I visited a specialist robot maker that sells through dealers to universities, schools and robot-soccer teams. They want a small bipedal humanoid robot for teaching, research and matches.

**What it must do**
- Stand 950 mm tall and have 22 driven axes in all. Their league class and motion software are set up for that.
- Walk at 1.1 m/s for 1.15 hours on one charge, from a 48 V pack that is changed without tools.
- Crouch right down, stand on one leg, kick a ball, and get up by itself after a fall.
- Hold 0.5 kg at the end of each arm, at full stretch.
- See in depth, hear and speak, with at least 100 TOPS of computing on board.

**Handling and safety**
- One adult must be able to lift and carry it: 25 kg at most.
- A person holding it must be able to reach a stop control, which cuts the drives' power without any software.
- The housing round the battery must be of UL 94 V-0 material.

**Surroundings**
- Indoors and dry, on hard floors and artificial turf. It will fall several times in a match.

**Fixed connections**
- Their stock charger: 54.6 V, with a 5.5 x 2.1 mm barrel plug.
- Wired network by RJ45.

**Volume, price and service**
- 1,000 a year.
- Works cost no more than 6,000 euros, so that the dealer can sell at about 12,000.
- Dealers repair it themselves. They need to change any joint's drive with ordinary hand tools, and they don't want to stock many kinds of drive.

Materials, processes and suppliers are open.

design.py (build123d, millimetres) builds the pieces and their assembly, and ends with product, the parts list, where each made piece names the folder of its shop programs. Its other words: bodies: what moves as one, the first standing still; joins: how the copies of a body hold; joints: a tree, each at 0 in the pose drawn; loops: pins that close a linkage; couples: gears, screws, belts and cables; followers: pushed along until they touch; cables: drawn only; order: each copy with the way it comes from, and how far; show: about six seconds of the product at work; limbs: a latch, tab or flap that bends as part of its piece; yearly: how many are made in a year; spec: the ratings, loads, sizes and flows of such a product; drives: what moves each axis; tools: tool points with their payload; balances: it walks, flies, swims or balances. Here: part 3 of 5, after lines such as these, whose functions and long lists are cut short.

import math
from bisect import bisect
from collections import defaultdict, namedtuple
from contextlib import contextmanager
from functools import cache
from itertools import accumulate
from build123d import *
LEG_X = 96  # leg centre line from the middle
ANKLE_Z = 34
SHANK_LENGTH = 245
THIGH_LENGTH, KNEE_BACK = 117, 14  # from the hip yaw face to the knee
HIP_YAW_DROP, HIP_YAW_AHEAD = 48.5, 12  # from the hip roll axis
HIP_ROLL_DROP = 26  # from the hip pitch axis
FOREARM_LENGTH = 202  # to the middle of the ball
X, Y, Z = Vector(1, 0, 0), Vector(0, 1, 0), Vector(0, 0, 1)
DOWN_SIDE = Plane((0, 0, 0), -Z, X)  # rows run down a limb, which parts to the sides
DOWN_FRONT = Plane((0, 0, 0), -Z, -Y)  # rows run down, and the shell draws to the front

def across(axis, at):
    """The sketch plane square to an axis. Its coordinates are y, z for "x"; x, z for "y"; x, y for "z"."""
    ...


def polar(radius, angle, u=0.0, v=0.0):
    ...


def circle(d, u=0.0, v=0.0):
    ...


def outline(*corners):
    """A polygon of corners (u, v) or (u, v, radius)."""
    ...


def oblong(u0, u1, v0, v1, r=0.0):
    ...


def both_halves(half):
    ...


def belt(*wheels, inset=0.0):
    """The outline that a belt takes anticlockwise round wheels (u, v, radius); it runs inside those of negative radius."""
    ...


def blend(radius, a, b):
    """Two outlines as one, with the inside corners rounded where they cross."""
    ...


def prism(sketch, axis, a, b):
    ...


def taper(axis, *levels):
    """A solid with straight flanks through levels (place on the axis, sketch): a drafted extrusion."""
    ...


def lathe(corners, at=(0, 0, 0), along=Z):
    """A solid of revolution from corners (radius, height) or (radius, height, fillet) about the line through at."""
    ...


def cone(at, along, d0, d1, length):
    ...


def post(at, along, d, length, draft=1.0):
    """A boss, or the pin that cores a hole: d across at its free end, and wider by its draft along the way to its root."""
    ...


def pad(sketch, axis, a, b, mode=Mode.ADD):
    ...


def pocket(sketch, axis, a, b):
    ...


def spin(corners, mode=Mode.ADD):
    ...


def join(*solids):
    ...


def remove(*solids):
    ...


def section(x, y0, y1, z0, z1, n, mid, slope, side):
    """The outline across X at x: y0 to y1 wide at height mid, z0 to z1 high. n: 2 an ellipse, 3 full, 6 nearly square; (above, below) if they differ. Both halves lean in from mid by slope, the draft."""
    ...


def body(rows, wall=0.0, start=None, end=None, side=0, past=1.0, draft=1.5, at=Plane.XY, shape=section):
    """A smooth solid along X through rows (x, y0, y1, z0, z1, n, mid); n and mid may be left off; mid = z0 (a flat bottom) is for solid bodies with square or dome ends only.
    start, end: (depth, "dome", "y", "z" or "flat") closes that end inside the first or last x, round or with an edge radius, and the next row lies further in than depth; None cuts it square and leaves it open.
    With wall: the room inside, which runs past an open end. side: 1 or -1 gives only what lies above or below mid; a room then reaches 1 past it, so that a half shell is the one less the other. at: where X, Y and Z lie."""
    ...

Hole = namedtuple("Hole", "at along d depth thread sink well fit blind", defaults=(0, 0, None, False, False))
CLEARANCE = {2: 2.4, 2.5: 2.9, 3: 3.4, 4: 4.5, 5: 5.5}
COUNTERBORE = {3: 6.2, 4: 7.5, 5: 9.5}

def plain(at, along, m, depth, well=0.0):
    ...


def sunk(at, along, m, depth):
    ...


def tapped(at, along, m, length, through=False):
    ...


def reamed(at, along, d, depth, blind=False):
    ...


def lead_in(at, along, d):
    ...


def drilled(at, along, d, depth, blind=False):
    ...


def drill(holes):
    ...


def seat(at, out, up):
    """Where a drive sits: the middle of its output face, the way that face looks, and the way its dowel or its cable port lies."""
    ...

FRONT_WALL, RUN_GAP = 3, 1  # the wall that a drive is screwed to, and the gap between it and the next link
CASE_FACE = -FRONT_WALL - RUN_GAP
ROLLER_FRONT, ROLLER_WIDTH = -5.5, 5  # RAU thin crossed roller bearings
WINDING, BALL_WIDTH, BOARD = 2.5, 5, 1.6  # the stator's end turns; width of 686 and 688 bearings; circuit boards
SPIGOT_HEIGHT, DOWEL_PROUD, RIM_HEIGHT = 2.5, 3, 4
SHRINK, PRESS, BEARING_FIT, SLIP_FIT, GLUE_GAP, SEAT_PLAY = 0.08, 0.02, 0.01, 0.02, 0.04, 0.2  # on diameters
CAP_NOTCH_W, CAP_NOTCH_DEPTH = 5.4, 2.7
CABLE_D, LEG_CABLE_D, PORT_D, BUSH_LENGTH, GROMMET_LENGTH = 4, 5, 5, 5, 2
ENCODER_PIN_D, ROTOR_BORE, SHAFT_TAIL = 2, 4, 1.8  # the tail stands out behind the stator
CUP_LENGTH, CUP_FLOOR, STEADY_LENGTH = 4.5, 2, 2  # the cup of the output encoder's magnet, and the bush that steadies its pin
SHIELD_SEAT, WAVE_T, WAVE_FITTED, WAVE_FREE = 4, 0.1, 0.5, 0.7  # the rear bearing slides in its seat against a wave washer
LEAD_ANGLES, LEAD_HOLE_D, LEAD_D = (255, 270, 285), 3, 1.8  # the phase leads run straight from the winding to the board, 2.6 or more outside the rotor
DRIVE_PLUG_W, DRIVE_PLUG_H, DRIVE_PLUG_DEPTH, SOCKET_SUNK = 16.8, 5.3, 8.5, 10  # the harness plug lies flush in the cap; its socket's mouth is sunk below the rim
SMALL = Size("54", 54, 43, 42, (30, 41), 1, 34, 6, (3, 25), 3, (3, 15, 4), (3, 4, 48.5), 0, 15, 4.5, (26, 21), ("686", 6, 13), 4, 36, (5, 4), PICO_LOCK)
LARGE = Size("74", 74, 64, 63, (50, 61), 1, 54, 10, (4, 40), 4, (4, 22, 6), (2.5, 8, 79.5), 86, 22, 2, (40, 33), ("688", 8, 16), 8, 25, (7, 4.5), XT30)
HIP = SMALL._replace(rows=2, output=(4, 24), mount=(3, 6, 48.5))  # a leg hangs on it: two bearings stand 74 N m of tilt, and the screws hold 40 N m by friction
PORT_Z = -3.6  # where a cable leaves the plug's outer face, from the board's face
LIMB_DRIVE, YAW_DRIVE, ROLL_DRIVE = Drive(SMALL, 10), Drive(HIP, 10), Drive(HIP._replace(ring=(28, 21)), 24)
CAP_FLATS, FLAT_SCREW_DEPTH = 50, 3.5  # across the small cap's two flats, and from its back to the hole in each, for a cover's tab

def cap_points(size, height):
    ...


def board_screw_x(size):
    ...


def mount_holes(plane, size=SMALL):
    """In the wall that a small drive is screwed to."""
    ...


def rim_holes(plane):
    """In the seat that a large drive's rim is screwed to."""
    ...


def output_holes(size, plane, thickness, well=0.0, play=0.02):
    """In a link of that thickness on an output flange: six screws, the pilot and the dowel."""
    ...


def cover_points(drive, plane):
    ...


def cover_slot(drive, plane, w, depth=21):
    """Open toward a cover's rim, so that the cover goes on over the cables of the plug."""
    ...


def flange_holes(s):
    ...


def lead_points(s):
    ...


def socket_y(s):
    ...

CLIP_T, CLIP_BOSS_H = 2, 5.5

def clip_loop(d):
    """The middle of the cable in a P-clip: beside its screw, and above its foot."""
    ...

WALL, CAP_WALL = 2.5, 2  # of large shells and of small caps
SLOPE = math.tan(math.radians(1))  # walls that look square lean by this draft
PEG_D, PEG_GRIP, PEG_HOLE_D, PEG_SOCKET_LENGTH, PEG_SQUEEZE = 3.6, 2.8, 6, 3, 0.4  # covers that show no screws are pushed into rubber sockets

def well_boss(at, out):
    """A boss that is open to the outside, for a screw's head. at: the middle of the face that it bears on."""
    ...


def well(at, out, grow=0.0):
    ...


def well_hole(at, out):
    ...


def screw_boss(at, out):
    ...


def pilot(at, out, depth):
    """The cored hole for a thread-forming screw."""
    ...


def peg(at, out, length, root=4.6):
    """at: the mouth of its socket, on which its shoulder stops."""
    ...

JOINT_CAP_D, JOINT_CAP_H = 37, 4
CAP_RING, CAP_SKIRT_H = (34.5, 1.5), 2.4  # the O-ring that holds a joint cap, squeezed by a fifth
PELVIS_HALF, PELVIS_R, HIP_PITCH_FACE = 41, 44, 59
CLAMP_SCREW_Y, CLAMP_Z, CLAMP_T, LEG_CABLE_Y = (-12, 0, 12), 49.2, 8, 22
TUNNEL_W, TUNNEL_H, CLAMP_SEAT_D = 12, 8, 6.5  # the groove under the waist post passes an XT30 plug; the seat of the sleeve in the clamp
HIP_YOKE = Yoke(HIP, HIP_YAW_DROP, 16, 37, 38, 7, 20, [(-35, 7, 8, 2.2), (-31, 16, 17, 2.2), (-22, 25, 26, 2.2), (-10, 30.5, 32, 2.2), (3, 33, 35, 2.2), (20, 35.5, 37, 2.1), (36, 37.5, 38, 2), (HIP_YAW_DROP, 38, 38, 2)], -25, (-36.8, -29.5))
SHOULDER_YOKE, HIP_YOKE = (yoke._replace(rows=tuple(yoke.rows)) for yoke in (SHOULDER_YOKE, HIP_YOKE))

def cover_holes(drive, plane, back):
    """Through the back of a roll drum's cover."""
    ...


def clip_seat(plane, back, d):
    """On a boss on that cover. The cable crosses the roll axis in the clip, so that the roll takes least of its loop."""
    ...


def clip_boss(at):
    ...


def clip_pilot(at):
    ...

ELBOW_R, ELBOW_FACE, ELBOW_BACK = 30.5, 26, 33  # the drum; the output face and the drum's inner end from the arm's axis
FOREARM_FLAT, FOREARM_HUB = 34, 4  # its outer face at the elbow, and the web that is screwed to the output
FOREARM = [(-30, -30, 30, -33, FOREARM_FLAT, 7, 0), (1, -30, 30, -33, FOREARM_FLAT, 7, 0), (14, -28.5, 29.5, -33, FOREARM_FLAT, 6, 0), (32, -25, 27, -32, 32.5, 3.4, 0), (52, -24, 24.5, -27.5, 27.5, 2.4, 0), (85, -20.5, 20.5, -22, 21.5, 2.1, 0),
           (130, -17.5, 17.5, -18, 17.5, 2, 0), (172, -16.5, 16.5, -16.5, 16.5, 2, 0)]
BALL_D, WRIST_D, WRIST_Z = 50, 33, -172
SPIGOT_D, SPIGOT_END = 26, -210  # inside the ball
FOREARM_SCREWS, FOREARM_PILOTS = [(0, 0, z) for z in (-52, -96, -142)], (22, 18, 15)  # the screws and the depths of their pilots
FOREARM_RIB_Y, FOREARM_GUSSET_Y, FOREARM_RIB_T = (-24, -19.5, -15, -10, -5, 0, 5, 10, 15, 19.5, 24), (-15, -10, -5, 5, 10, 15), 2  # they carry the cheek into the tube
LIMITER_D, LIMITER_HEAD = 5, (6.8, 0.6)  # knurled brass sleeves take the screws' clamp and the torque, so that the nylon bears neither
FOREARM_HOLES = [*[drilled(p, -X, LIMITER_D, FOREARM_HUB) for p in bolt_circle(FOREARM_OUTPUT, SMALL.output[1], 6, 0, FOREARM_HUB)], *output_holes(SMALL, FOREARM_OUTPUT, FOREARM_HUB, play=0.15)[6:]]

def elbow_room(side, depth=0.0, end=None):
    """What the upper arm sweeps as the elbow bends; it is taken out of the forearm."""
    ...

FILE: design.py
@cache
def forearm_skin(side, depth=0.0):
    r, half = SPIGOT_D / 2 - depth, prism(oblong(-side * bool(depth), 20 * side, -20, 20), "z", -150, -230)
    spigot = lathe([(0, -165), (r, -165), (r, SPIGOT_END + depth, r - 3), (0, SPIGOT_END + depth)]) & half
    rows = FOREARM if not depth else [*FOREARM[:-1], (FOREARM[-1][0] - depth, *FOREARM[-1][1:])]
    return body(rows, depth, start=(30, "y"), side=side, past=0, at=DOWN_SIDE).fuse(spigot)


def cap_well(grow=0.0):
    return cone((ELBOW_FACE + FOREARM_HUB - grow, 0, 0), X, JOINT_CAP_D + 2 * grow, JOINT_CAP_D + 2 * grow + 0.1, 12)


def forearm_ribs(places, edge):
    rib = lambda y, less: oblong(y - FOREARM_RIB_T / 2 + less, y + FOREARM_RIB_T / 2 - less, -47 + less, 35)
    return [taper("x", (edge, rib(y, (FOREARM_FLAT - edge) * 0.6 * SLOPE)), (FOREARM_FLAT + 1, rib(y, 0))) for y in places]


@cache
def make_forearm(side):  # the two halves part down the middle of the arm
    with BuildPart() as part:
        join(forearm_skin(side).cut(elbow_room(side)))
        if side > 0:
            room = forearm_skin(side, WALL).cut(elbow_room(side, WALL, 45), *[screw_boss(p, X) for p in FOREARM_SCREWS], *forearm_ribs(FOREARM_GUSSET_Y, 12))
            hub = post((ELBOW_FACE - 1, 0, 0), X, JOINT_CAP_D + 4.6, 12)
            remove(room, (forearm_skin(side, WALL) & post((ELBOW_FACE - 1, 0, 0), X, 58, 12, -1)).cut(hub, *forearm_ribs(FOREARM_RIB_Y, ELBOW_FACE - 0.01)), cap_well())
            remove(*[pilot(p, X, depth) for p, depth in zip(FOREARM_SCREWS, FOREARM_PILOTS)])
            drill(FOREARM_HOLES)
        else:
            remove(forearm_skin(side, WALL).cut(elbow_room(side, WALL), *[well_boss(p, -X) for p in FOREARM_SCREWS]))
            remove(*[well(p, -X) for p in FOREARM_SCREWS], *[well_hole(p, -X) for p in FOREARM_SCREWS])
    return part.part


@cache
def make_limiter():
    bore, r, (d, head) = CLEARANCE[3] / 2 - 0.1, LIMITER_D / 2 + 2 * PRESS, LIMITER_HEAD
    with BuildPart() as part:
        spin([(bore, head), (d / 2, head), (d / 2, 0), (r, 0), (r, 0.4 - FOREARM_HUB), (r - 0.2, -FOREARM_HUB), (bore, -FOREARM_HUB)])
    return part.part


@cache
def make_ball_tip():
    """z = 0 is the middle of the ball."""
    top, bore, floor = FOREARM_LENGTH + WRIST_Z, SPIGOT_D / 2 + 0.03, FOREARM_LENGTH + SPIGOT_END - 0.05
    with BuildPart() as part:
        with BuildSketch(Plane.XZ):
            with BuildLine():
                ball = CenterArc((0, 0), BALL_D / 2, -90, 125)
                flare = TangentArc(ball @ 1, (WRIST_D / 2, top), tangent=ball % 1)
                Polyline(flare @ 1, (0, top), ball @ 0)
            make_face()
        revolve(axis=Axis.Z)
        spin([(0, top), (bore, top), (bore, floor, bore - 3), (0, floor)], Mode.SUBTRACT)
    return part.part


# ---------------------------------------------------------------- hip, about the pitch axis on the leg's centre line
HIP_PORT_ANGLE = 115
HIP_ROLL_SEAT = seat((0, -HIP_YAW_AHEAD - HIP_YOKE.face, -HIP_ROLL_DROP), -Y, across("y", 0).from_local_coords(polar(1, HIP_PORT_ANGLE)))
HIP_OUTPUT = seat((HIP_PITCH_FACE - LEG_X, 0, 0), X, Y)
HIP_RING = (HIP_ROLL_SEAT.origin.Y + RUN_GAP, HIP_ROLL_SEAT.origin.Y + 6.8)
HIP_SADDLE_X, HIP_BACK = -14, 48
HIP_BRACKET_HOLES = [*output_holes(LARGE, HIP_OUTPUT, HIP_SADDLE_X - HIP_OUTPUT.origin.X, 18), *mount_holes(HIP_ROLL_SEAT, HIP)]
HIP_COVER_HOLES, HIP_CLIP = cover_holes(ROLL_DRIVE, HIP_ROLL_SEAT, HIP_BACK), clip_seat(HIP_ROLL_SEAT, HIP_BACK, LEG_CABLE_D)
HIP_PORT_R = HIP_YOKE.drum_r - 0.7  # where the leg's cable enters the drum, a sleeve grips it between two jaws of the cover
HIP_PORT = Plane(HIP_ROLL_SEAT.from_local_coords((0, HIP_PORT_R, ROLL_DRIVE.board_face + PORT_Z)), z_dir=HIP_ROLL_SEAT.y_dir)
DRUM_VENT_Y, DRUM_VENT_ANGLES, DRUM_VENT_D = -6, (0, 75), 2.5
HIP_COVER_BORES = [drilled(HIP_PORT.origin + HIP_PORT.z_dir * 0.2, -HIP_PORT.z_dir, CLAMP_SEAT_D, CLAMP_T + 0.4),
                   *[drilled((u, DRUM_VENT_Y, v - HIP_ROLL_DROP), Vector(-u, 0, -v).normalized(), DRUM_VENT_D, WALL + 0.7) for u, v in (polar(HIP_YOKE.drum_r, a) for a in DRUM_VENT_ANGLES)]]


@cache
def make_hip_bracket(holes=True):
    x, r, axis, top = HIP_OUTPUT.origin.X, LARGE.flange_d / 2, (0, -HIP_ROLL_DROP), HIP_YOKE.drum_r - HIP_ROLL_DROP
    with BuildPart() as part:
        pad(belt((0, 0, r), (HIP_RING[0] + 3, 12, 3), (HIP_RING[0], -r, 0)), "x", x, HIP_SADDLE_X)
        pocket(outline((x + 7, r + 1), (x + 14, top, 8.5), (HIP_SADDLE_X + 1, top), (HIP_SADDLE_X + 1, r + 1)), "y", -30, 30)
        pad(belt((*axis, HIP_YOKE.drum_r), (x + 3, top - 3, 3)), "y", *HIP_RING)
        pocket(circle(SMALL.case_d + SEAT_PLAY, *axis), "y", HIP_RING[0] + FRONT_WALL, 30)
        pocket(circle(SMALL.flange_d + 2, *axis), "y", *HIP_RING)
        drill(HIP_BRACKET_HOLES if holes else ())
    return part.part


def hip_cover_skin(depth=0.0):
    r, rim, back = HIP_YOKE.drum_r - depth, HIP_RING[1] + 0.1 - bool(depth), HIP_BACK - depth
    return lathe([(0, rim), (r, rim), (r - 0.8, back, 4.5 - depth), (0, back)], (0, 0, -HIP_ROLL_DROP), Y)


def hip_cover_notch():
    r = LARGE.flange_d / 2 + 0.3
    side = prism(outline((-30, -r - 0.6), (r, -r, r - 0.5), (r, 30), (-30, 30)), "x", -45, 0)
    saddle = side & prism(outline((-45, -30), (HIP_SADDLE_X + 1.2, -30), (HIP_SADDLE_X + 0.3, 30), (-45, 30)), "z", -40, 30)
    return saddle.fuse(cover_slot(ROLL_DRIVE, HIP_ROLL_SEAT, LEG_CABLE_D + 0.2, HIP_BACK - HIP_RING[1] + 2))


def hip_cover_jaws():
    jaws = lambda more: oblong(-5.6 - more, 5.6 + more, HIP_PORT_R - CLAMP_T - more, HIP_YOKE.drum_r)
    tip = ROLL_DRIVE.board_face + PORT_Z + 6
    return HIP_ROLL_SEAT.location * taper("z", (tip, jaws(0)), (tip - 20, jaws(20 * SLOPE)))


@cache
def make_hip_cover(bores=True):
    with BuildPart() as part:
        join(hip_cover_skin(), clip_boss(HIP_CLIP))
        remove(hip_cover_skin(WALL).cut(*[post(p, Y, 7, 3) for p in cover_points(ROLL_DRIVE, HIP_ROLL_SEAT)], hip_cover_jaws()), hip_cover_notch(), clip_pilot(HIP_CLIP))
        drill(HIP_COVER_HOLES + HIP_COVER_BORES * bores)
    return part.part


# ---------------------------------------------------------------- thigh, about the hip yaw face
THIGH = [(4.2, -38, 38, -38, 38, 2, 0), (25, -39.5, 38, -38, 38, 2.15, 0), (48, -42.5, 37.5, -38, 38, 2.55, 0), (68, -46.5, 38, -37.5, 38, 3.2, 0), (84, -49.5, 43, -37, 37.5, 4, 0), (100, -50.5, 48, -36.5, 37, 4.4, 0),
         (114, -50, 48, -36.5, 36.5, 4.4, 0), (124, -44, 46, -36, 36, 4.4, 0), (134, -33, 42, -35.5, 35, 4.4, 0), (143, -19, 36, -35, 34, 4.4, 0)]
KNEE_R, KNEE_FACE, KNEE_INNER = 46.5, 26, 40.3  # the knee's boss; the output face and the boss's inner end from the leg's centre line
KNEE = (KNEE_BACK, -THIGH_LENGTH)
HIP_YAW_SEAT, KNEE_SEAT = seat((0, 0, 0), Z, Y), seat((KNEE_FACE, *KNEE), X, Z)
KNEE_RING_HALF = KNEE_FACE + CASE_FACE - RIM_HEIGHT
# The frame's two posts are arcs round the yaw drive, and reach as far to each side as the knee ring's face lies from the middle
THIGH_HALF, THIGH_POST, SKIRT_H = 11, (27.3, 34.5), 6  # the inner face of its web; the posts' radii; the skirt of the ring that they carry
POST_TOP, THIGH_FLOOR_Z, THIGH_BAR_Z, POST_ROOT = CASE_FACE - SKIRT_H, -61, -73, -75  # the floors under the drive and under its cables
POST_TOPS = [polar(sum(THIGH_POST) / 2, way + side) for way in (90, 270) for side in (25, -25)]
THIGH_SCREWS, THIGH_GRIP = [(-KNEE_RING_HALF, -22, -68), (-THIGH_HALF, -32, -88)], 22  # where the inner cover bears, and the metal between it and the outer cover's bosses
THIGH_PORT_Z, THIGH_PORT_D = YAW_DRIVE.board_face + PORT_Z, LEG_CABLE_D + 1
# The hip's cable turns up as it leaves the yaw drive, and a P-clip on a standoff grips it against the back of the thigh, above the calf's sweep
THIGH_BEND_R, THIGH_STANDOFF, THIGH_SPOT_D, THIGH_SLOT_H = 17, 6, 7.5, 8
THIGH_SPOT = Vector(-clip_loop(LEG_CABLE_D)[0], 33, -32.5)  # the face on the rear post that the standoff is screwed into
THIGH_CLIP = seat(THIGH_SPOT + Y * THIGH_STANDOFF, Y, X)
THIGH_TOP_SCREW = (-KNEE_RING_HALF, -27, -44)  # of the inner cover alone
KNEE_WAY_ANGLE, KNEE_WAY_R = 125, 44  # the ankles' cable comes out of the outer cover here, and crosses the knee's axis under the knee cap
THIGH_FRAME_HOLES = [*rim_holes(KNEE_SEAT), *[tapped((x, y, POST_TOP), -Z, 4, 8.5) for x, y in POST_TOPS], lead_in((KNEE_RING_HALF, *KNEE), -X, LARGE.case_d + SEAT_PLAY), tapped(THIGH_TOP_SCREW, X, 3, 6),
                     tapped(THIGH_SPOT, -Y, 3, THIGH_POST[1] - THIGH_POST[0], through=True),
                     *[Hole(Vector(KNEE_RING_HALF, y, z), -X, CLEARANCE[3], KNEE_RING_HALF - x, well=(COUNTERBORE[4], KNEE_RING_HALF - x - THIGH_GRIP)) for x, y, z in THIGH_SCREWS]]
THIGH_RING_HOLES = [*mount_holes(HIP_YAW_SEAT, HIP), *[sunk((x, y, -RUN_GAP), -Z, 4, FRONT_WALL + SKIRT_H) for x, y in POST_TOPS]]


@cache
def make_thigh_frame(holes=True):
    inner, outer = THIGH_POST
    gap = math.sqrt(inner**2 - KNEE_RING_HALF**2) - 0.5
    with BuildPart() as part:
        posts = outline((-outer, POST_TOP), (-outer, POST_ROOT - 1), (-39, -90, 8), (-26, -110), (outer, -110), (outer, POST_TOP), (gap, POST_TOP),
                        (gap, THIGH_BAR_Z, 6.5), (-8, THIGH_BAR_Z, 6.5), (-14, THIGH_FLOOR_Z), (-gap, THIGH_FLOOR_Z + 6), (-gap, POST_TOP))
        pad(blend(6.5, posts, circle(LARGE.rim_d, *KNEE)), "x", -THIGH_HALF, KNEE_RING_HALF)
        for post_side in (posts & oblong(-50, 50, POST_ROOT, 0)).faces():
            pad(post_side, "x", -KNEE_RING_HALF, -THIGH_HALF)
        pocket(circle(2 * inner), "z", THIGH_FLOOR_Z, 0)
        remove(prism(circle(100), "z", POST_ROOT, 0).cut(prism(circle(2 * outer), "z", POST_ROOT, 0)))
        pocket(belt(*[(0, z, LEG_CABLE_D / 2 + 0.1) for z in (THIGH_PORT_Z, 0)]), "y", gap + 2, 40)  # the yaw drive comes down with its cable plugged in
        pocket(belt(*[(x, THIGH_SPOT.Z, THIGH_SPOT_D / 2) for x in (THIGH_SPOT.X, -LEG_CABLE_D / 2)]), "y", THIGH_SPOT.Y, 40)
        pocket(circle(LARGE.case_d + SEAT_PLAY, *KNEE), "x", -THIGH_HALF, KNEE_RING_HALF)
        drill(THIGH_FRAME_HOLES if holes else ())
    return part.part


def thigh_ring_profile():
    r, skirt, bore, hole = HIP_YOKE.base_r, THIGH_POST[1], (HIP.case_d + SEAT_PLAY) / 2, HIP.flange_d / 2 + 1
    return [(hole, -RUN_GAP), (r, -RUN_GAP), (r, CASE_FACE), (skirt, CASE_FACE), (skirt, POST_TOP), (bore + 0.5, POST_TOP), (bore, POST_TOP + 0.5), (bore, CASE_FACE), (hole, CASE_FACE)]


@cache
def make_thigh_ring():
    with BuildPart() as part:
        spin(thigh_ring_profile())
        drill(THIGH_RING_HOLES)
    return part.part


@cache
def thigh_skin(side, depth=0.0):
    r, low = KNEE_R - depth, -1 if depth else 0
    end = (KNEE_FACE - RUN_GAP if side > 0 else KNEE_INNER) - depth
    tube = body(THIGH, depth, side=side, past=1.0, at=DOWN_SIDE)
    if side > 0:  # the hollow in which the shank's plate swings
        y, z = KNEE
        hollow = lambda less: belt((y, z, 31), (y - 38, z - 70, 2), (y + 90, z - 70, 2), (y + 90, z + 112, 2), inset=less - depth)
        tube = tube.cut(taper("x", (end - 0.4, hollow(0)), (45, hollow(-1))))
    boss = lambda radius, edge, z: lathe([(0, low), (radius, low), (radius - end * SLOPE, end - 0.1 * bool(z), edge - depth), (0, end - 0.1 * bool(z))], (0, KNEE[0], KNEE[1] + z), X * side)
    return tube.fuse(boss(r, 2.8, 0)) if side > 0 else tube.fuse(boss(r, 5, 0), boss(9 - depth, 4, KNEE_R - 3))  # the small boss covers the knee drive's cable


def knee_hole(side):
    return post((side * 15, *KNEE), X * side, LARGE.flange_d + 2 if side > 0 else LARGE.case_d + 0.2, 30)


def thigh_ports(side):
    """The slot in the seam for the hip's cable, and a notch: in the outer cover for the ankles' cable, in the inner one for the standoff."""
    way = lambda r: belt((*KNEE, r), (*polar(KNEE_WAY_R, KNEE_WAY_ANGLE, *KNEE), r))
    slot = prism(belt(*[(0, THIGH_PORT_Z + up, THIGH_PORT_D / 2) for up in (0, THIGH_SLOT_H)]), "y", 33, 43)
    notch = belt(*[(THIGH_SPOT.X + out, THIGH_SPOT.Z, THIGH_SPOT_D / 2 + out * SLOPE) for out in (0, 10)])
    return [slot, taper("x", (20, way(3.1)), (40, way(2.7))) if side > 0 else prism(notch, "y", 31, 43)]


def thigh_bosses(side):
    return [(x + THIGH_GRIP, y, z) for x, y, z in THIGH_SCREWS] if side > 0 else [*THIGH_SCREWS, THIGH_TOP_SCREW]


@cache
def make_thigh_cover(side):  # the two covers part down the middle of the thigh
    screws = thigh_bosses(side)
    with BuildPart() as part:
        join(thigh_skin(side))
        remove(thigh_skin(side, WALL).cut(*[(screw_boss if side > 0 else well_boss)(p, X * side) for p in screws]))
        remove(knee_hole(side), *thigh_ports(side))
        remove(*([pilot(p, X, 18) for p in screws] if side > 0 else [*[well(p, -X) for p in screws], *[well_hole(p, -X) for p in screws]]))
    return part.part


# ---------------------------------------------------------------- shank, about the knee axis
UPPER, LOWER = (3, -78), (10, -135)  # the two ankle drives
CALF_R, CALF_HALF, CALF_X, SPINE_HALF, KNEE_PLATE_T = 31, 16, 38.3, 9, 7
ANKLE = (0, -SHANK_LENGTH)
FORK_GAP, FORK_HALF, EAR_R, FORK_ROOT = 13.5, 19.5, 11, -214
FORK_SHOULDER, FORK_BEVEL = -205, (5, 15)  # the rods lean in over its bevelled shoulders as the foot rolls
ANKLE_BEARING = (8, 10, 15, 1, 5.5)  # flanged plain bush: bore, outside, flange, its thickness, length
UPPER_SEAT, LOWER_SEAT = seat((CALF_HALF + RUN_GAP, *UPPER), X, -Z), seat((-CALF_HALF - RUN_GAP, *LOWER), -X, (0, *polar(1, 110)))
SHANK_OUTPUT = seat((KNEE_FACE, 0, 0), X, Z)
CALF = Plane((0, (UPPER[0] + LOWER[0]) / 2, (UPPER[1] + LOWER[1]) / 2), X, Vector(0, UPPER[0] - LOWER[0], UPPER[1] - LOWER[1]))  # z runs up the line of the drives
TONGUE_W, TONGUE_T, TONGUE_X = 14, 2, 8  # each calf cover's tongue on the back of the frame
TAB_W, TAB_T, TAB_H = (24, 7), 1.5, 8  # under each calf cover's front edge, wide at its root, screwed to the cap of the drive that it hides
KNEE_CAP_X = KNEE_FACE + KNEE_PLATE_T
KNEE_PEGS = [(KNEE_CAP_X, -19, 11), (KNEE_CAP_X, 11, -33)]
KNEE_NOTCH = (-11, -18)  # in the knee cap's face
SHIN_PEG_Z, SHIN_SCREW_Z, SPINE_FRONT, SHIN_PAD_Y = -58, -201, -60, -33
KNEE_CLEAR = KNEE_R + 0.8
WAY_W, GROOVE_TOP, GROOVE_DEPTH = 7, -30, 2.5  # the cable's groove down the knee plate
CALF_WAY, TONGUE_SCREW_Z = (21.5, 4.5), -2  # the slot between the two drives is open to the back: the cable is laid in, and the tongues close it
CALF_SCREWS = [tapped(CALF.from_local_coords((x, CALF_R - TONGUE_T, TONGUE_SCREW_Z)), -CALF.y_dir, 3, 5.5) for x in (TONGUE_X, -TONGUE_X)]
SHANK_FRAME_HOLES = [*output_holes(LARGE, SHANK_OUTPUT, KNEE_PLATE_T), *mount_holes(UPPER_SEAT), *mount_holes(LOWER_SEAT), *CALF_SCREWS, reamed((FORK_HALF, *ANKLE), -X, ANKLE_BEARING[1], 2 * FORK_HALF),
                     *[reamed(p, -X, PEG_HOLE_D, KNEE_PLATE_T) for p in KNEE_PEGS], reamed((0, SPINE_FRONT, SHIN_PEG_Z), Y, PEG_HOLE_D, 5, True), tapped((0, SHIN_PAD_Y, SHIN_SCREW_Z), Y, 3, 7),
                     *[lead_in((-s * CALF_HALF, *centre), X * s, SMALL.case_d + SEAT_PLAY) for centre, s in ((UPPER, 1), (LOWER, -1))]]


def calf_outline(inset=0.0):
    return belt((*UPPER, CALF_R), (*LOWER, CALF_R), inset=inset)


@cache
def make_shank_frame(holes=True):
    y, z = ANKLE
    leg = [(SHIN_PAD_Y, -192, 30), (SHIN_PAD_Y, -208, 8), (y - EAR_R + 3, z - EAR_R, 12), (y + EAR_R, z - EAR_R, EAR_R - 0.2), (y + EAR_R, z + 6, 8), (4, -212, 30), (6, -186, 30), (27, -159)]
    with BuildPart() as part:
        pad(outline((-10, -50), (-26, -37), (SPINE_FRONT, -44, 6), (SPINE_FRONT, -108, 150), *leg), "x", -SPINE_HALF, SPINE_HALF)
        fork = both_halves([(FORK_HALF, -270), (FORK_HALF, FORK_SHOULDER - FORK_BEVEL[1]), (FORK_HALF - FORK_BEVEL[0], FORK_SHOULDER)])
        join(prism(outline(*[(-44, -160), *leg]), "x", -30, 30) & prism(oblong(-24, 30, -270, FORK_SHOULDER, 6), "x", -30, 30) & prism(fork, "y", -30, 30))
        pocket(belt((-44, -76, 7), (-35, -132, 8), (-22, -180, 6.5)), "x", -SPINE_HALF, SPINE_HALF)
        calf = belt((*UPPER, CALF_R), (-26, -39, 2), (*UPPER, CALF_R), (*LOWER, CALF_R))
        plate = belt((0, 0, 28), (-20, -48.5, 8), (20, -54.5, 2))  # the upper crank and its rod's eye swing up to the round corner
        pad(calf, "x", -CALF_HALF, CALF_HALF)
        pad((calf & plate).face(), "x", CALF_HALF, KNEE_FACE)
        pocket(circle(2 * KNEE_CLEAR), "x", -30, KNEE_FACE)
        pad(plate, "x", KNEE_FACE, KNEE_FACE + KNEE_PLATE_T)
        for centre, s in ((UPPER, 1), (LOWER, -1)):
            pocket(circle(SMALL.case_d + SEAT_PLAY, *centre), "x", -s * CALF_HALF, s * (CALF_HALF - FRONT_WALL))
            pocket(circle(SMALL.flange_d + 2, *centre), "x", -CALF_HALF, CALF_HALF)
        pocket(oblong(-FORK_GAP, FORK_GAP, -270, FORK_ROOT, 5.5), "y", -45, 20)
        remove(CALF.location * prism(outline((CALF_R - TONGUE_T, -TONGUE_W / 2 - 2, 6.5), (CALF_R - TONGUE_T, TONGUE_W / 2 + 2, 6.5), (CALF_R + 4, TONGUE_W / 2 + 14), (CALF_R + 4, -TONGUE_W / 2 - 14)), "x", -20, 20))
        remove(CALF.location * prism(belt((*CALF_WAY, WAY_W / 2), (CALF_R + WAY_W, CALF_WAY[1], WAY_W / 2)), "x", -20, 20))
        pocket(belt((0, GROOVE_TOP, WAY_W / 2), (0, -60, WAY_W / 2)), "x", KNEE_CAP_X - GROOVE_DEPTH, KNEE_CAP_X)
        drill(SHANK_FRAME_HOLES if holes else ())
    return part.part


def calf_face(side, inset):
    """The outline of a calf cover; the inner one's top follows the knee."""
    if side > 0:
        return calf_outline(inset)
    return belt((0, 0, -KNEE_CLEAR - 0.5), (-22, -50, 5), (*LOWER, CALF_R), (UPPER[0] + 1, UPPER[1] - 4, CALF_R), (12, -55, 7.5), inset=inset)


def calf_cover_skin(side, depth=0.0):
    rim, face = CALF_HALF + 0.1 - bool(depth), CALF_X - depth
    return taper("x", *[(side * x, calf_face(side, depth + less)) for x, less in ((rim, 0), (face - 1.2, 0.3), (face - 0.3, 0.7), (face, 1.6))])


def calf_opening(side):
    """Where a calf cover has no wall: toward the cranks, the rods and the knee plate."""
    shape = lambda e: outline((-50, -20), (-50, -190), (22 + e, -190), (22 + e, -150), (14 + e, -62 - e), (50, -62 - e) if side > 0 else (14 + e, -30), (50, -20))
    return taper("x", (side * 10, shape(0.5)), (side * (CALF_X - CAP_WALL), shape(0)))


def calf_tongue_hole(side):
    return plain(CALF.from_local_coords((side * TONGUE_X, CALF_R, TONGUE_SCREW_Z)), -CALF.y_dir, 3, TONGUE_T)


def calf_tab_seat(side):
    """On the back of the drive that the cover hides; x points to the cap's front flat."""
    return (LOWER_SEAT if side > 0 else UPPER_SEAT).offset(-LIMB_DRIVE.length)


def calf_tab(side):
    root = LIMB_DRIVE.length - (CALF_HALF + RUN_GAP + CALF_X - CAP_WALL)
    tab = lambda w, less: oblong(CAP_FLATS / 2 + less, CAP_FLATS / 2 + TAB_T - less, -w / 2, w / 2, 0.5)
    return calf_tab_seat(side).location * taper("z", (root - 0.2, tab(TAB_W[0], 0)), (root + TAB_H, tab(TAB_W[1], 0.1)))


def calf_cover_holes(side):
    cap = calf_tab_seat(side)
    return [calf_tongue_hole(side), plain(cap.from_local_coords((CAP_FLATS / 2 + TAB_T, 0, FLAT_SCREW_DEPTH)), -cap.x_dir, 3, TAB_T)]


@cache
def make_calf_cover(side, holes=True):
    tongue = lambda e: oblong(CALF_R - TONGUE_T - e / 2, CALF_R - 0.2 + e / 2, -TONGUE_W / 2 + 1 - e * 4, TONGUE_W / 2 - 1 + e * 4)
    with BuildPart() as part:
        join(calf_cover_skin(side))
        remove(calf_cover_skin(side, CAP_WALL), calf_opening(side))
        join(CALF.location * taper("x", (side * 2, tongue(-0.3)), (side * (CALF_HALF + 0.1), tongue(0))))
        join(calf_tab(side))
        fillet(part.edges(Select.NEW), 0.3)
        drill(calf_cover_holes(side) if holes else ())
    return part.part


def knee_cap_skin(depth=0.0):
    oval = lambda less: belt((0, 0, 28), (-1, -19, 26.5), inset=less + depth * 1.2)
    return taper("x", *[(KNEE_CAP_X + rise - depth, oval(less)) for rise, less in ((0, 0), (4.4, 0.2), (5.7, 1.4), (6.6, 4), (7.2, 10))])


def knee_cap_openings():
    """In its rim: the arc that the cable sweeps as the knee bends, and the notch over the groove."""
    arc = lambda more: outline((0, 0), *[polar(50, a) for a in (KNEE_WAY_ANGLE - 133 - more, 60, KNEE_WAY_ANGLE + 6 + more)])
    notch = lambda more: oblong(-2.5 - more, 2.5 + more, -50, -40)
    return [taper("x", (KNEE_CAP_X - 1, shape(0.3)), (KNEE_CAP_X + height, shape(0))) for shape, height in ((arc, CABLE_D + 0.3), (notch, CABLE_D + 0.5 - GROOVE_DEPTH))]


@cache
def make_knee_cap():
    with BuildPart() as part:
        join(knee_cap_skin())
        remove(knee_cap_skin(1.8), *knee_cap_openings())
        pocket(belt(*[(KNEE_NOTCH[0] + s * 3, KNEE_NOTCH[1], 0.7) for s in (1, -1)]), "x", KNEE_CAP_X + 6.5, KNEE_CAP_X + 8)
        join(*[peg(p, X, 5.6) for p in KNEE_PEGS])
    return part.part


# Shin guard. Rows: distance down, half width, its edge and its crown ahead of the knee.
SHIN = [(5, 36, 44, 66), (25, 38.5, 43, 68), (50, 38.5, 43, 69), (85, 37, 46, 69), (120, 33, 47, 65.5), (155, 27.5, 43, 57), (188, 22.5, 35, 47), (209, 20.3, 29.3, 40.4)]
SHIN_LIP_R = 1.5  # its lower edge slides on the shoe's tongue
SHIN_TOP = [(-46, -80), (-38, -30, 40), (-20, -8, 22), (20, -8, 22), (38, -30, 40), (46, -80)]


SHIN_ROWS = [(d, -w, w, edge - 5, crown, 2.5, edge) for d, w, edge, crown in SHIN]


@cache
def shin_skin(depth=0.0):
    return body(SHIN_ROWS, depth, side=1, draft=3, at=DOWN_FRONT)


def shin_trim():
    return prism(outline(*SHIN_TOP, (46, 10), (-46, 10)), "y", -90, 0)


@cache
def make_shin_guard():
    screw = (0, SHIN_PAD_Y, SHIN_SCREW_Z)
    with BuildPart() as part:
        join(shin_skin())
        remove(shin_skin(WALL).cut(well_boss(screw, -Y), peg((0, SPINE_FRONT, SHIN_PEG_Z), -Y, 15, PEG_HOLE_D)))
        remove(shin_trim(), well(screw, -Y), well_hole(screw, -Y))
        fillet(part.edges().group_by(Axis.Z)[0].sort_by(SortBy.LENGTH)[-1], SHIN_LIP_R)
    return part.part


# Cranks and rods. A crank lies on z = 0 and points along y; a rod lies about z = 0 from its crank's pin along x.
CRANK_LENGTH, CRANK_T, CRANK_HUB_R = 42, 6.5, 17.5
UPPER_CRANK_DIP, LOWER_CRANK_DIP = 5, 27  # degrees below straight ahead
HEEL = (27, 26)  # the heel pin, from the ankle
ROD_T, ROD_W, EYE_R = 4.5, 8, 9.5
ROD_BEARING = (4, 14, 4, 10, 10, 6)  # bore, outside, width of the ring, ball, width over the ball's necks, their diameter
ROD_X = CALF_HALF + RUN_GAP + CRANK_T + ROD_BEARING[4] / 2
HEEL_PIN_AT = (ANKLE[0] + HEEL[0], ANKLE[1] + HEEL[1])
UPPER_PIN, LOWER_PIN = polar(CRANK_LENGTH, 180 + UPPER_CRANK_DIP, *UPPER), polar(CRANK_LENGTH, 180 + LOWER_CRANK_DIP, *LOWER)
LONG_ROD, SHORT_ROD = (math.dist(UPPER_PIN, HEEL_PIN_AT), 20), (math.dist(LOWER_PIN, HEEL_PIN_AT), 6)  # between the eyes, and the bow
CRANK_HOLES = [*output_holes(SMALL, Plane.XY, CRANK_T), tapped((0, CRANK_LENGTH, CRANK_T), -Z, 4, CRANK_T, True)]


@cache
def make_crank(holes=True):
    with BuildPart() as part:
        pad(belt((0, 0, CRANK_HUB_R), (17, 26, -9), (0, CRANK_LENGTH, 5.5), (-17, 26, -9)), "z", 0, CRANK_T)
        drill(CRANK_HOLES if holes else ())
    return part.part


def rod_holes(rod):
    return [reamed((x, 0, ROD_T / 2), -Z, ROD_BEARING[1] - 2 * PRESS, ROD_T) for x in (0, rod[0])]


@cache
def make_rod(rod, holes=True):
    length, bow = rod
    radius = (length**2 / 4 + bow**2) / (2 * bow)
    with BuildPart() as part:
        with BuildSketch(Plane.XY.offset(-ROD_T / 2)) as plan:
            with BuildLine():
                RadiusArc((0, 0), (length, 0), radius)
            trace(line_width=ROD_W)
            with Locations((0, 0), (length, 0)):
                Circle(EYE_R)
            fillet([v for v in plan.vertices() if 1 < v.X < length - 1 and abs(min(math.hypot(v.X, v.Y), math.hypot(v.X - length, v.Y)) - EYE_R) < 0.01 and abs(v.Y) > 0.01], 8)
        extrude(amount=ROD_T)
        drill(rod_holes(rod) if holes else ())
    return part.part


@cache
def make_rod_bearing_ring():
    with BuildPart() as part:
        pad(circle(ROD_BEARING[1]), "z", -ROD_BEARING[2] / 2, ROD_BEARING[2] / 2)
        Sphere(ROD_BEARING[3] / 2 + 0.03, mode=Mode.SUBTRACT)
    return part.part


@cache
def make_rod_bearing_ball():
    bore, _, _, ball, width, neck = ROD_BEARING
    with BuildPart() as part:
        Sphere(ball / 2)
        pad(circle(neck), "z", -width / 2, width / 2)
        pocket(circle(bore), "z", -width, width)
    return part.part


# ---------------------------------------------------------------- foot, about the ankle
SOLE_TOP = 7 - ANKLE_Z
FOOT_PLATE_T, LUG_HALF, FRONT_LUG_HALF = 6, 10, 8  # the front lug swings between the fork's ears
CROSS_HALF, CROSS_H = FORK_GAP - ANKLE_BEARING[3] - 0.1, 14
HEEL_PIN_D, HEEL_BACK = 8, 38
HEEL_PIN_PRESS = 0.03  # this fit alone holds the pin against the rods' side pull
# Shoe rows: height, toe, heel, half width, and how much higher the row lies at the instep, where the band round the shoe steps up.
SHOE = [(SOLE_TOP, -118, 62, 39.5, 0), (-11.5, -117.5, 61.5, 39, 6.5), (-5.5, -106, 59, 36.3, 4), (0.5, -91, 56.5, 33.5, 2), (8, -74, 53.5, 30.6, 0.5), (18, -57, 50, 27.6, 0), (30, -43, 46, 24.8, 0)]
SHOE_LEAN = [(-0.4, 0), (-0.5, 0), (-0.5, 0.1), (-0.45, 0.2), (-0.3, 0.3), (0, 0.4), (0.4, 0.7)]  # how far each row of the inside lies higher and its toe further back, in walls
SHOE_N, SHOE_WIDEST, SHOE_STEP_Y = 3.4, -30, (-70, -20)

# The flanks are cut back, and the tongue is shortened and stands free of them, so that shin guard and shank frame have room in the ankle's whole range
SHOE_DIP = [(-89, 60), (-89, -2, 4), (-70, -0.5, 40), (-38, 11, 60), (18, 10, 14), (38, 13, 7), (43, 27), (70, 28), (70, 60)]
TONGUE_HALF, TONGUE_TOP, TONGUE_TIP = 19.5, 21, -45  # its tip is turned in, so that the guard's lip lands on its face
TONGUE = [(-100, -10), (-100, 2), (-70, 11.5), (-52.5, TONGUE_TOP, 12), (TONGUE_TIP, TONGUE_TOP, 2), (TONGUE_TIP + 1.5, -10)]
TONGUE_SLIT_Y, TONGUE_ROOT, TONGUE_FOLD = (-72, -98), (0, -92, -1.3), 42  # a slit on each side runs on into the vamp; it folds in about its root by up to so many degrees
HEEL_SLIT, SLIT_W = ((27, 15), (28, 1)), 1.2  # in each flank
SLIT_END_D = 2.4  # a slit ends in a round hole, so that it doesn't tear on
BEAD, BEAD_H, REBATE_H, SHOE_PLAY = 1.1, 1.8, 2.1, 0.4  # the bead inside the shoe's foot snaps under the foot plate's edge, and is peeled out by hand
TREAD_PITCH, TREAD_W, TREAD_DEPTH = 12, 3.5, 2.5
UPWARD = Plane((0, 0, 0), Z, Y)
PIN_SEAT_D, PIN_SEAT_LENGTH, PIN_PLAY = 7, 8, 0.04  # the four pins are pressed in up to their shoulders, and run in the bushes with this play
PIN_END = ANKLE_BEARING[4] + 0.1
PULLER_HOLE = tapped((0, 0, PIN_END), -Z, 4, 7)  # as in an ISO 8735 dowel: an M4 screw draws the pin out through its bush with 5 kN
CROSS_HOLES = [reamed(way * CROSS_HALF, -way, PIN_SEAT_D, 2 * CROSS_HALF) for way in (X, Y)]
FOOT_PLATE_HOLES = [reamed((0, HEEL_BACK, 0), -Y, ANKLE_BEARING[1], HEEL_BACK + FORK_HALF), reamed((LUG_HALF, *HEEL), -X, HEEL_PIN_D - HEEL_PIN_PRESS, 2 * LUG_HALF)]


@cache
def make_ankle_cross(holes=True):  # inside the shoe
    a, b = CROSS_HALF, 6.5
    with BuildPart() as part:
        pad(outline((a, b), (b, a), (-b, a), (-a, b), (-a, -b), (-b, -a), (b, -a), (a, -b)), "z", -CROSS_H / 2, CROSS_H / 2)
        drill(CROSS_HOLES if holes else ())
    return part.part


def ankle_pin_profile(stock=0.0):
    """z = 0 is its shoulder; stock is left on the two diameters for grinding."""
    seat_r, r, end = (PIN_SEAT_D + PRESS) / 2 + stock, (ANKLE_BEARING[0] - PIN_PLAY) / 2 + stock, PIN_END
    return [(0, -PIN_SEAT_LENGTH), (seat_r - stock - 0.4, -PIN_SEAT_LENGTH), (seat_r, stock + 0.4 - PIN_SEAT_LENGTH), (seat_r, 0), (r, 0), (r, end - 0.3 - stock), (r - stock - 0.3, end), (0, end)]


@cache
def make_ankle_pin():
    with BuildPart() as part:
        spin(ankle_pin_profile())
        drill([PULLER_HOLE])
    return part.part


@cache
def make_ankle_bush():
    """z = 0 is the face that its flange bears on. Pressed in, its bore closes to the nominal size."""
    bore, outside, flange, lip, length = ANKLE_BEARING
    r, seat_r = bore / 2, (outside + 2 * PRESS) / 2
    with BuildPart() as part:
        spin([(r, lip), (flange / 2, lip), (flange / 2, 0), (seat_r, 0), (seat_r, lip - length), (r, lip - length)])
    return part.part


@cache
def make_foot_plate(holes=True):  # inside the shoe
    top = SOLE_TOP + FOOT_PLATE_T
    with BuildPart() as part:
        pad(foot_outline(WALL + BEAD + 0.2), "z", SOLE_TOP, top)
        pad(foot_outline(WALL + SHOE_PLAY), "z", SOLE_TOP + REBATE_H, top)
        pad(oblong(-FORK_HALF, -FORK_GAP, top, LUG_HALF), "x", -FRONT_LUG_HALF, FRONT_LUG_HALF)
        pad(outline((FORK_GAP, top), (HEEL_BACK, top), (HEEL_BACK, 12, 20), (HEEL[0] + 6.5, HEEL[1] + 7, 7), (HEEL[0] - 7, HEEL[1] + 7, 6.5), (HEEL[0] - 8, LUG_HALF + 5, 7), (FORK_GAP, LUG_HALF)), "x", -LUG_HALF, LUG_HALF)
        for x in (1, -1):
            pocket(oblong(x * 3, x * 26, -100, -32, 6.5), "z", top - 3, top)
        drill(FOOT_PLATE_HOLES if holes else ())
    return part.part


HEEL_PIN_HALF = ROD_X - ROD_BEARING[4] / 2
HEEL_PIN_PROFILE = [(0, -HEEL_PIN_HALF), (3, -HEEL_PIN_HALF), (HEEL_PIN_D / 2, 5 - HEEL_PIN_HALF), (HEEL_PIN_D / 2, HEEL_PIN_HALF - 5), (3, HEEL_PIN_HALF), (0, HEEL_PIN_HALF)]
HEEL_PIN_HOLES = [tapped((0, 0, s * HEEL_PIN_HALF), -Z * s, 4, 8) for s in (1, -1)]


@cache
def make_heel_pin():
    with BuildPart() as part:
        spin(HEEL_PIN_PROFILE)
        drill(HEEL_PIN_HOLES)
    return part.part


def shoe_ring(z, toe, heel, w, step, inset=0.0):
    flat, (start, end) = UPWARD * section(z, inset - w, w - inset, toe + inset, heel - inset, SHOE_N, SHOE_WIDEST, 0, 0), SHOE_STEP_Y
    rise = lambda y: (1 - math.cos(math.pi * min(max((y - start) / (end - start), 0), 1))) / 2 - max(y - end, 0) / 200
    points = [flat @ (k / 40) for k in range(40)]
    return Wire([Edge.make_spline([p + Z * step * rise(p.Y) for p in points], periodic=True, parameters=list(range(41)))])


def foot_outline(inset):
    return Face(shoe_ring(0, *SHOE[0][1:], inset))


@cache
def shoe_skin(depth=0.0):
    """An upright band and the vamp above it."""
    rings = [shoe_ring(z + depth * lift, toe + depth * back, heel, w, step, depth) for (z, toe, heel, w, step), (lift, back) in zip(SHOE, SHOE_LEAN)]
    bead = [shoe_ring(SOLE_TOP + up, *SHOE[0][1:], depth + more) for up, more in ((0, 0), (BEAD_H - 0.5, BEAD), (BEAD_H, BEAD), (BEAD_H + 0.2, 0.05))] if depth == WALL else []
    return Solid(Shell([Face(rings[0]), *Shell.make_loft([rings[0], *bead, rings[1]], ruled=True).faces(), *Shell.make_loft(rings[1:]).faces(), Face(rings[-1])])).fix()


def shoe_dip():
    return prism(outline(*SHOE_DIP), "x", -50, 50).cut(prism(outline(*TONGUE), "x", -TONGUE_HALF, TONGUE_HALF))


def slit(a, b):
    return (belt((*a, SLIT_W / 2), (*b, SLIT_W / 2)) + circle(SLIT_END_D, *b)).face()


def tongue_slits():
    return [prism(slit(*[(s * (TONGUE_HALF + SLIT_W / 2), y) for y in TONGUE_SLIT_Y]), "z", -9, 30) for s in (1, -1)]


def heel_slit():
    return prism(slit(*HEEL_SLIT), "x", -50, 50)


def shoe_room(depth):
    """It ends under the tongue's turned-in tip."""
    return shoe_skin(depth).cut(prism(oblong(TONGUE_SLIT_Y[0], TONGUE_TIP + 5, TONGUE_TOP - depth, 40), "x", -TONGUE_HALF, TONGUE_HALF))


@cache
def make_shoe():
    with BuildPart() as part:
        join(shoe_skin())
        remove(shoe_room(WALL), shoe_dip(), *tongue_slits(), heel_slit())
    return part.part


@cache
def make_sole():
    floor = -ANKLE_Z
    with BuildPart() as part:
        join(Solid.make_loft([shoe_ring(floor, *SHOE[0][1:], 1.5), shoe_ring(*SHOE[0])], ruled=True))
        grooves = [prism(outline((0, y), (s * 45, y + lean), (s * 45, y + lean + TREAD_W), (0, y + TREAD_W)), "z", floor, floor + TREAD_DEPTH) for s in (1, -1)
                   for y, lean in [(-100 + k * TREAD_PITCH, -20) for k in range(8)] + [(16 + k * TREAD_PITCH, 20) for k in range(3)]]
        add(grooves, mode=Mode.SUBTRACT)
        pocket(oblong(-4, 4, -125, 70), "z", floor, floor + TREAD_DEPTH)
        pocket(both_halves([(45, 22), (4, 6), (45, -14)]), "z", floor, floor + TREAD_DEPTH)
    return part.part


# ---------------------------------------------------------------- putting it together
PLACES, BODIES = defaultdict(list), defaultdict(list)
JOINS, JOINTS, COUPLES, LOOPS, DRIVES, CABLES, TOOLS, LIMBS, FOLLOWERS, STEPS = [], [], [], [], [], [], [], [], [], [[]]
HANDED = {"Side plate", "Shoulder bracket", "Shoulder cover", "Outer upper arm", "Inner upper arm", "Outer forearm", "Inner forearm", "Hip bracket", "Hip cover", "Outer thigh cover", "Inner thigh cover", "Thigh frame",
          "Shank frame", "Outer calf cover", "Inner calf cover", "Knee cap", "Handle anchor"}
SCREW_NAMES = {"ISO4762": "Cap screw M", "ISO10642": "Countersunk screw M", "ISO7380": "Button screw M", "TAPPING": "Tapping screw "}
SIDES = {1: "left", -1: "right"}


def numbers(vector):
    return [round(v, 4) + 0.0 for v in vector]


class Link:
    """What moves as one. Its pieces are given as on the left side; hand -1 mirrors them."""

    def __init__(self, name, frame=Location(), hand=1):
        self.name, self.frame, self.hand = name, frame, hand

    def point(self, p):
        p = (self.frame * Pos(*Vector(p))).position
        return Vector(p.X * self.hand, p.Y, p.Z)

    def way(self, v):
        return self.point(v) - self.point((0, 0, 0))

    def put(self, piece, at=Plane.XY):
        piece += f" {SIDES[self.hand]}" if piece in HANDED else ""
        PLACES[piece].append(Plane(self.point(at.origin), self.way(at.x_dir) * self.hand, self.way(at.z_dir)).location)
        BODIES[self.name].append(f"{piece}-{len(PLACES[piece])}")
        return BODIES[self.name][-1]

    def step(self, copies, way=None, travel=60, **more):
        STEPS[-1].append({"put": [copies] if isinstance(copies, str) else list(copies), **({"from": numbers(self.way(way)), "travel": travel} if way else {}), **more})

    def fit(self, piece, way=None, travel=60, at=Plane.XY, **joins):
        """Puts a piece in from that way; joins names the copies that it is pressed into or glued to."""
        copy = self.put(piece, at)
        self.step(copy, way, travel)
        JOINS.extend([copy, other, how] for how, others in joins.items() for other in ([others] if isinstance(others, str) else others))
        return copy

    def screws(self, standard, m, length, heads, out):
        """Screws whose heads bear at those points, or in those holes."""
        points = [h.at + h.along * (h.well[1] if h.well else 0) if isinstance(h, Hole) else Vector(h) for h in heads]
        copies = [self.put(f"{SCREW_NAMES[standard]}{m}x{length}", Plane(p, z_dir=out)) for p in points]
        self.step(copies, out, length + 4)
        return copies

    def hinge(self, name, moves, at, axis, limits=None, kind="hinge", **more):
        JOINTS.append({"name": name, "type": kind, "on": self.name, "moves": moves.name, "at": numbers(self.point(at)), "axis": numbers(self.way(axis) * self.hand), **({"range": list(limits)} if limits else {}), **more})

    def via(self, p, direction):
        return [self.name, numbers(self.point(p)), numbers(self.way(direction).normalized())]


@contextmanager
def built_aside(name):
    STEPS.append([])
    yield "@" + name
    steps = STEPS.pop()
    STEPS[-1].append({"group": name, "steps": steps})


def cable(d, *through, finish="black rubber"):
    CABLES.append({"d": d, "finish": finish, "through": list(through)})


def ball_bearing(name, outer_link, inner_link, outer_at, way, travel, seated, inner_at=None):
    rings = outer_link.put(f"{name} outer ring", outer_at), inner_link.put(f"{name} inner ring", inner_at or outer_at)
    outer_link.step(rings, way, travel)
    JOINS.extend([[rings[0], seated, "press"]] if seated else [])  # rolling bearings have a transition fit and a shoulder, and only the rods' eyes a true press fit
    return rings[1]


def sockets(link, mouths, out, holder):
    return [link.fit("Peg socket", out, PEG_SOCKET_LENGTH + 2, Plane(p, z_dir=out), press=holder) for p in mouths]


def joint_cap(link, at, holder):
    with built_aside(f"joint cap {len(PLACES['Joint cap']) + 1}") as group:
        cap = link.fit("Joint cap", at=at)
        ring = link.fit("Cap ring", -at.z_dir, 5, at.offset(CAP_SKIRT_H - CAP_RING[1] / 2), press=cap)
    link.step(group, at.z_dir, 6)
    JOINS.append([ring, holder, "press"])  # the squeezed O-ring holds by friction, and the cap can be prised out


def phase_leads(link, drive, at):
    """From the stator's end turns straight through the shield to their pads on the board."""
    for x, y in lead_points(drive.size):
        cable(LEAD_D, *[link.via(at.from_local_coords((x, y, z)), -at.z_dir) for z in (drive.gear_end + drive.motor_end + 1, drive.board_face)])


def board_seat(drive, at):
    return Plane(at.offset(drive.board_face).origin, -at.x_dir, -at.z_dir)


def socket_seat(drive, at):
    return board_seat(drive, at).shift_origin(at.from_local_coords((0, socket_y(drive.size), drive.board_face))).offset(BOARD)


def build_drive(drive, joint, case, at, driven, out, axis):
    """One drive, built aside. at: its seat on the link case; out: its output's place on the link driven. Returns the group, the stator with the magnet ring, and the step that plugs it in."""
    s, rotor, back, front = drive.size, Link(joint + " rotor", case.frame, case.hand), -at.z_dir, out.z_dir
    motor, carrier, tail, hip = at.offset(drive.gear_end), out.offset(drive.gear_end), drive.gear_end + drive.motor_end - SHAFT_TAIL, s.rows > 1
    with built_aside(joint + " drive") as group:
        housing = case.fit(f"{'Hip housing' if hip else 'Housing'} {drive.name}", at=at)
        rows = [ROLLER_FRONT - k * ROLLER_WIDTH for k in range(s.rows)]
        rollers = [ball_bearing(f"Roller bearing {s.name}", case, driven, at.offset(z), back, 70, housing, out.offset(z)) for z in rows]
        gears = case.put(f"Reducer case {s.name}", motor), driven.put(f"Reducer carrier {s.name}", carrier)
        case.step(gears, back, 70)
        case.fit(f"Ring nut {s.name}", back, 35, motor)
        flange = driven.fit(f"{'Hip output' if hip else 'Output'} flange {s.name}", front, 20, out, press=rollers)
        driven.screws("ISO4762", s.carrier[0], 8, [out.from_local_coords(h.at + h.along * h.well[1]) for h in flange_holes(s)[:3]], front)
        driven.fit(f"Dowel {s.dowel_d}x8", front, 12, Plane(out.from_local_coords((0, s.output[1] / 2, DOWEL_PROUD - 8)), z_dir=front), press=flange)
        pin = driven.fit(f"Encoder pin {drive.name}", -front, 60, carrier, glue=gears[1])
        stator = case.fit(f"Stator {drive.name}", back, 35, motor, glue=housing)
        with built_aside(joint + " rotor") as spool:
            shaft = rotor.fit(f"Rotor shaft {drive.name}", at=motor)
            magnets = rotor.fit(f"Magnet ring {drive.name}", back, 35, motor, glue=shaft)
            rotor.fit("Steady bush", back, 10, at.offset(tail + CUP_LENGTH + 0.2), press=shaft)
            second = ball_bearing(f"Bearing {s.ball[0]}", case, rotor, at.offset(drive.board_face + SHIELD_SEAT), back, 10, None)
            with built_aside(joint + " sun") as pinion:  # all pressing is done on the bench; the finished rotor only slides into the reducer
                sun = rotor.fit(f"Reducer sun {s.name}", at=motor)
                first = ball_bearing(f"Bearing {s.ball[0]}", case, rotor, motor.offset(-s.nest), back, 12, None)
            rotor.step(pinion, -back, 12)
        case.step(spool, back, 60)
        with built_aside(joint + " shield") as end:
            shield = case.fit(f"End shield {s.name}", at=at.offset(drive.board_face))
            for x, y in lead_points(s):
                case.fit("Lead grommet", -back, 8, Plane(at.from_local_coords((x, y, drive.board_face + 3)), z_dir=-back), press=shield)
            case.fit(f"Wave washer {s.name}", -back, 10, at.offset(drive.board_face + SHIELD_SEAT - WAVE_FITTED))
        case.step(end, back, 15)
        rotor.fit(f"Rotor encoder magnet {s.name}", back, 8, at.offset(tail), glue=shaft)
        driven.fit("Output encoder magnet", -front, 8, out.offset(tail), glue=pin)
        with built_aside(joint + " driver") as driver:
            board = case.fit(f"Driver board {s.name}", at=board_seat(drive, at))
            socket = case.fit(s.connector.socket, back, 5, socket_seat(drive, at), solder=board)
        case.step(driver, back, 8)
        case.screws("ISO4762", 2, 4, [at.from_local_coords((x * board_screw_x(s), 0, drive.board_face - BOARD)) for x in (1, -1)], back)
        case.fit(f"Drive cap {s.name}", back, 12, at.offset(drive.board_face))
        case.screws("ISO4762", 2.5, 12, [at.from_local_coords(p) for p in cap_points(s, CAP_NOTCH_DEPTH - drive.length)], back)
    JOINS.extend([[gears[0], housing, "press"], [sun, shaft, "glue"], [first, sun, "press"], [second, shaft, "press"]])  # retaining compound fills the hexagon's play
    phase_leads(case, drive, at)
    case.hinge(rotor.name, rotor, at.origin, axis)
    COUPLES.append({"follows": rotor.name, "drive": joint, "ratio": s.ratio, "between": [sun, gears[1]], "unit": True})

    def plug_in():
        plug, moves = case.put(s.connector.plug, socket_seat(drive, at)), [at.y_dir * (SOCKET_SUNK + 5)] if s.rim_d else [at.y_dir * 5, back * 10]
        case.step(plug, path=[numbers(case.way(move)) for move in moves])
        JOINS.append([plug, socket, "press"])

    return group, [stator, magnets], plug_in


def rate(joint, by, rated, peak, speed, **more):
    DRIVES.append({"joint": joint, "by": by, "rated": rated, "peak": peak, "speed": speed, "brake": False, **more})


def mount(link, plane, size=SMALL):
    link.screws("ISO10642", size.mount[0], 8, mount_holes(plane, size), plane.z_dir)


def cover_drum(link, name, holes, clip, travel, length, d):
    """A roll drum's cover, and the clip that takes the pull of the cable's loop."""
    cover = link.fit(name, Y, travel)
    link.screws("ISO10642", 3, length, holes, Y)
    link.fit(f"Cable clip {d}", Y, 10, clip)
    link.screws("TAPPING", 2.9, 9.5, [clip.origin + Y * CLIP_T], Y)
    return cover


def build_rod(name, rod, link, crank, foot, pin, side):
    """A rod with its two spherical bearings; their balls are screwed to the crank and to the heel pin."""
    top, low = Vector(side * ROD_X, *pin), Vector(side * ROD_X, *HEEL_PIN_AT)
    eyes = [Plane(p, z_dir=X) for p in (top, low)]
    with built_aside(link.name) as group:
        bar = link.fit(name, at=Plane(top if link.hand > 0 else low, low - top, -X))
        for eye, holder in zip(eyes, (crank, Link(foot.name, link.frame, link.hand))):
            ball_bearing("Rod bearing", link, holder, eye, X, 15, bar)
    link.step(group, X * side, 30)
    crank.screws("ISO7380", 4, 16, [top + X * side * ROD_BEARING[4] / 2], X * side)
    Link(foot.name, link.frame, link.hand).screws("ISO7380", 4, 16, [low + X * side * ROD_BEARING[4] / 2], X * side)
    crank.hinge(link.name, link, top, (low - top).normalized(), kind="ball")
    JOINTS[-1]["range"] = {"tilt": [-15, 15], "lean": [-80, 80], "turn": [-15, 15]}  # it leans about the crank's pin
    LOOPS.append({"between": [link.name, foot.name], "type": "ball", "at": numbers(link.point(low)), "axis": [1, 0, 0]})


def build_shank(hand, shank):
    side = SIDES[hand]
    cross, foot = (Link(f"{side} {name}", shank.frame * Pos(0, *ANKLE), hand) for name in ("ankle cross", "foot"))
    shank.hinge(f"{side} ankle pitch", cross, (0, *ANKLE), X, (-50, 20))
    cross.hinge(f"{side} ankle roll", foot, (0, 0, 0), -Y, (-20, 20))
    with built_aside(f"{side} shank") as group:
        frame = shank.fit("Shank frame")
        for s in (1, -1):
            shank.fit("Ankle bush", -X * s, 6, Plane((s * FORK_GAP, *ANKLE), z_dir=-X * s), press=frame)
        shoe = foot.fit("Shoe", -Z, 70)
        with built_aside(f"{side} foot") as lower:
            plate = foot.fit("Foot plate")
            for s in (1, -1):
                foot.fit("Ankle bush", -Y * s, 6, Plane((0, s * FORK_GAP, 0), z_dir=-Y * s), press=plate)
            block = cross.fit("Ankle cross", Z, 40)
            for s in (1, -1):
                cross.fit("Ankle pin", Y * s, 40, Plane(Y * s * CROSS_HALF, z_dir=Y * s), press=block)
        foot.step(lower, -Z, 70)
        for s in (1, -1):
            cross.fit("Ankle pin", X * s, 30, Plane(X * s * CROSS_HALF, z_dir=X * s), press=block)
            STEPS[-1][-1]["aside"] = {shoe: numbers(foot.way((0, -9, 32)))}
        foot.fit("Sole", -Z, 20, glue=plate)  # the shoe is drawn down over the plate, and its bead lies shut in between plate and sole
        foot.fit("Heel pin", X, 50, Plane((0, *HEEL), z_dir=X), press=plate)
        motors, plugs = [], []
        for which, at, s, dip, pin, name, rod in (("upper", UPPER_SEAT, 1, UPPER_CRANK_DIP, UPPER_PIN, "Long rod", LONG_ROD), ("lower", LOWER_SEAT, -1, LOWER_CRANK_DIP, LOWER_PIN, "Short rod", SHORT_ROD)):
            crank, out = Link(f"{side} {which} crank", shank.frame, hand), seat(at.origin, at.z_dir, (0, *polar(1, 180 + dip)))
            shank.hinge(crank.name, crank, at.origin, X)
            drive, by, plug_in = build_drive(LIMB_DRIVE, crank.name, shank, at, crank, out, X)
            shank.step(drive, -at.z_dir, 60)
            mount(shank, at)
            crank.fit("Crank", at.z_dir, 20, out)
            crank.screws("ISO10642", 3, 12, output_holes(SMALL, out, CRANK_T)[:6], at.z_dir)
            motors.append((by, name, rod, crank, pin, s))
            plugs.append(plug_in)

    def fit_rods():
        for _, name, rod, crank, pin, s in motors:
            build_rod(name, rod, Link(f"{side} {name.lower()}", shank.frame, hand), crank, foot, pin, s)

    rate(f"{side} ankle pitch", motors[0][0], 10, 30, 1030, **{"with": f"{side} ankle roll"})  # both drives move both axes, and each is listed once
    rate(f"{side} ankle roll", motors[1][0], 7, 20, 1030, **{"with": f"{side} ankle pitch"})  # near upright; the linkage gives 7 with the toes fully raised
    return group, frame, shoe, plugs, fit_rods
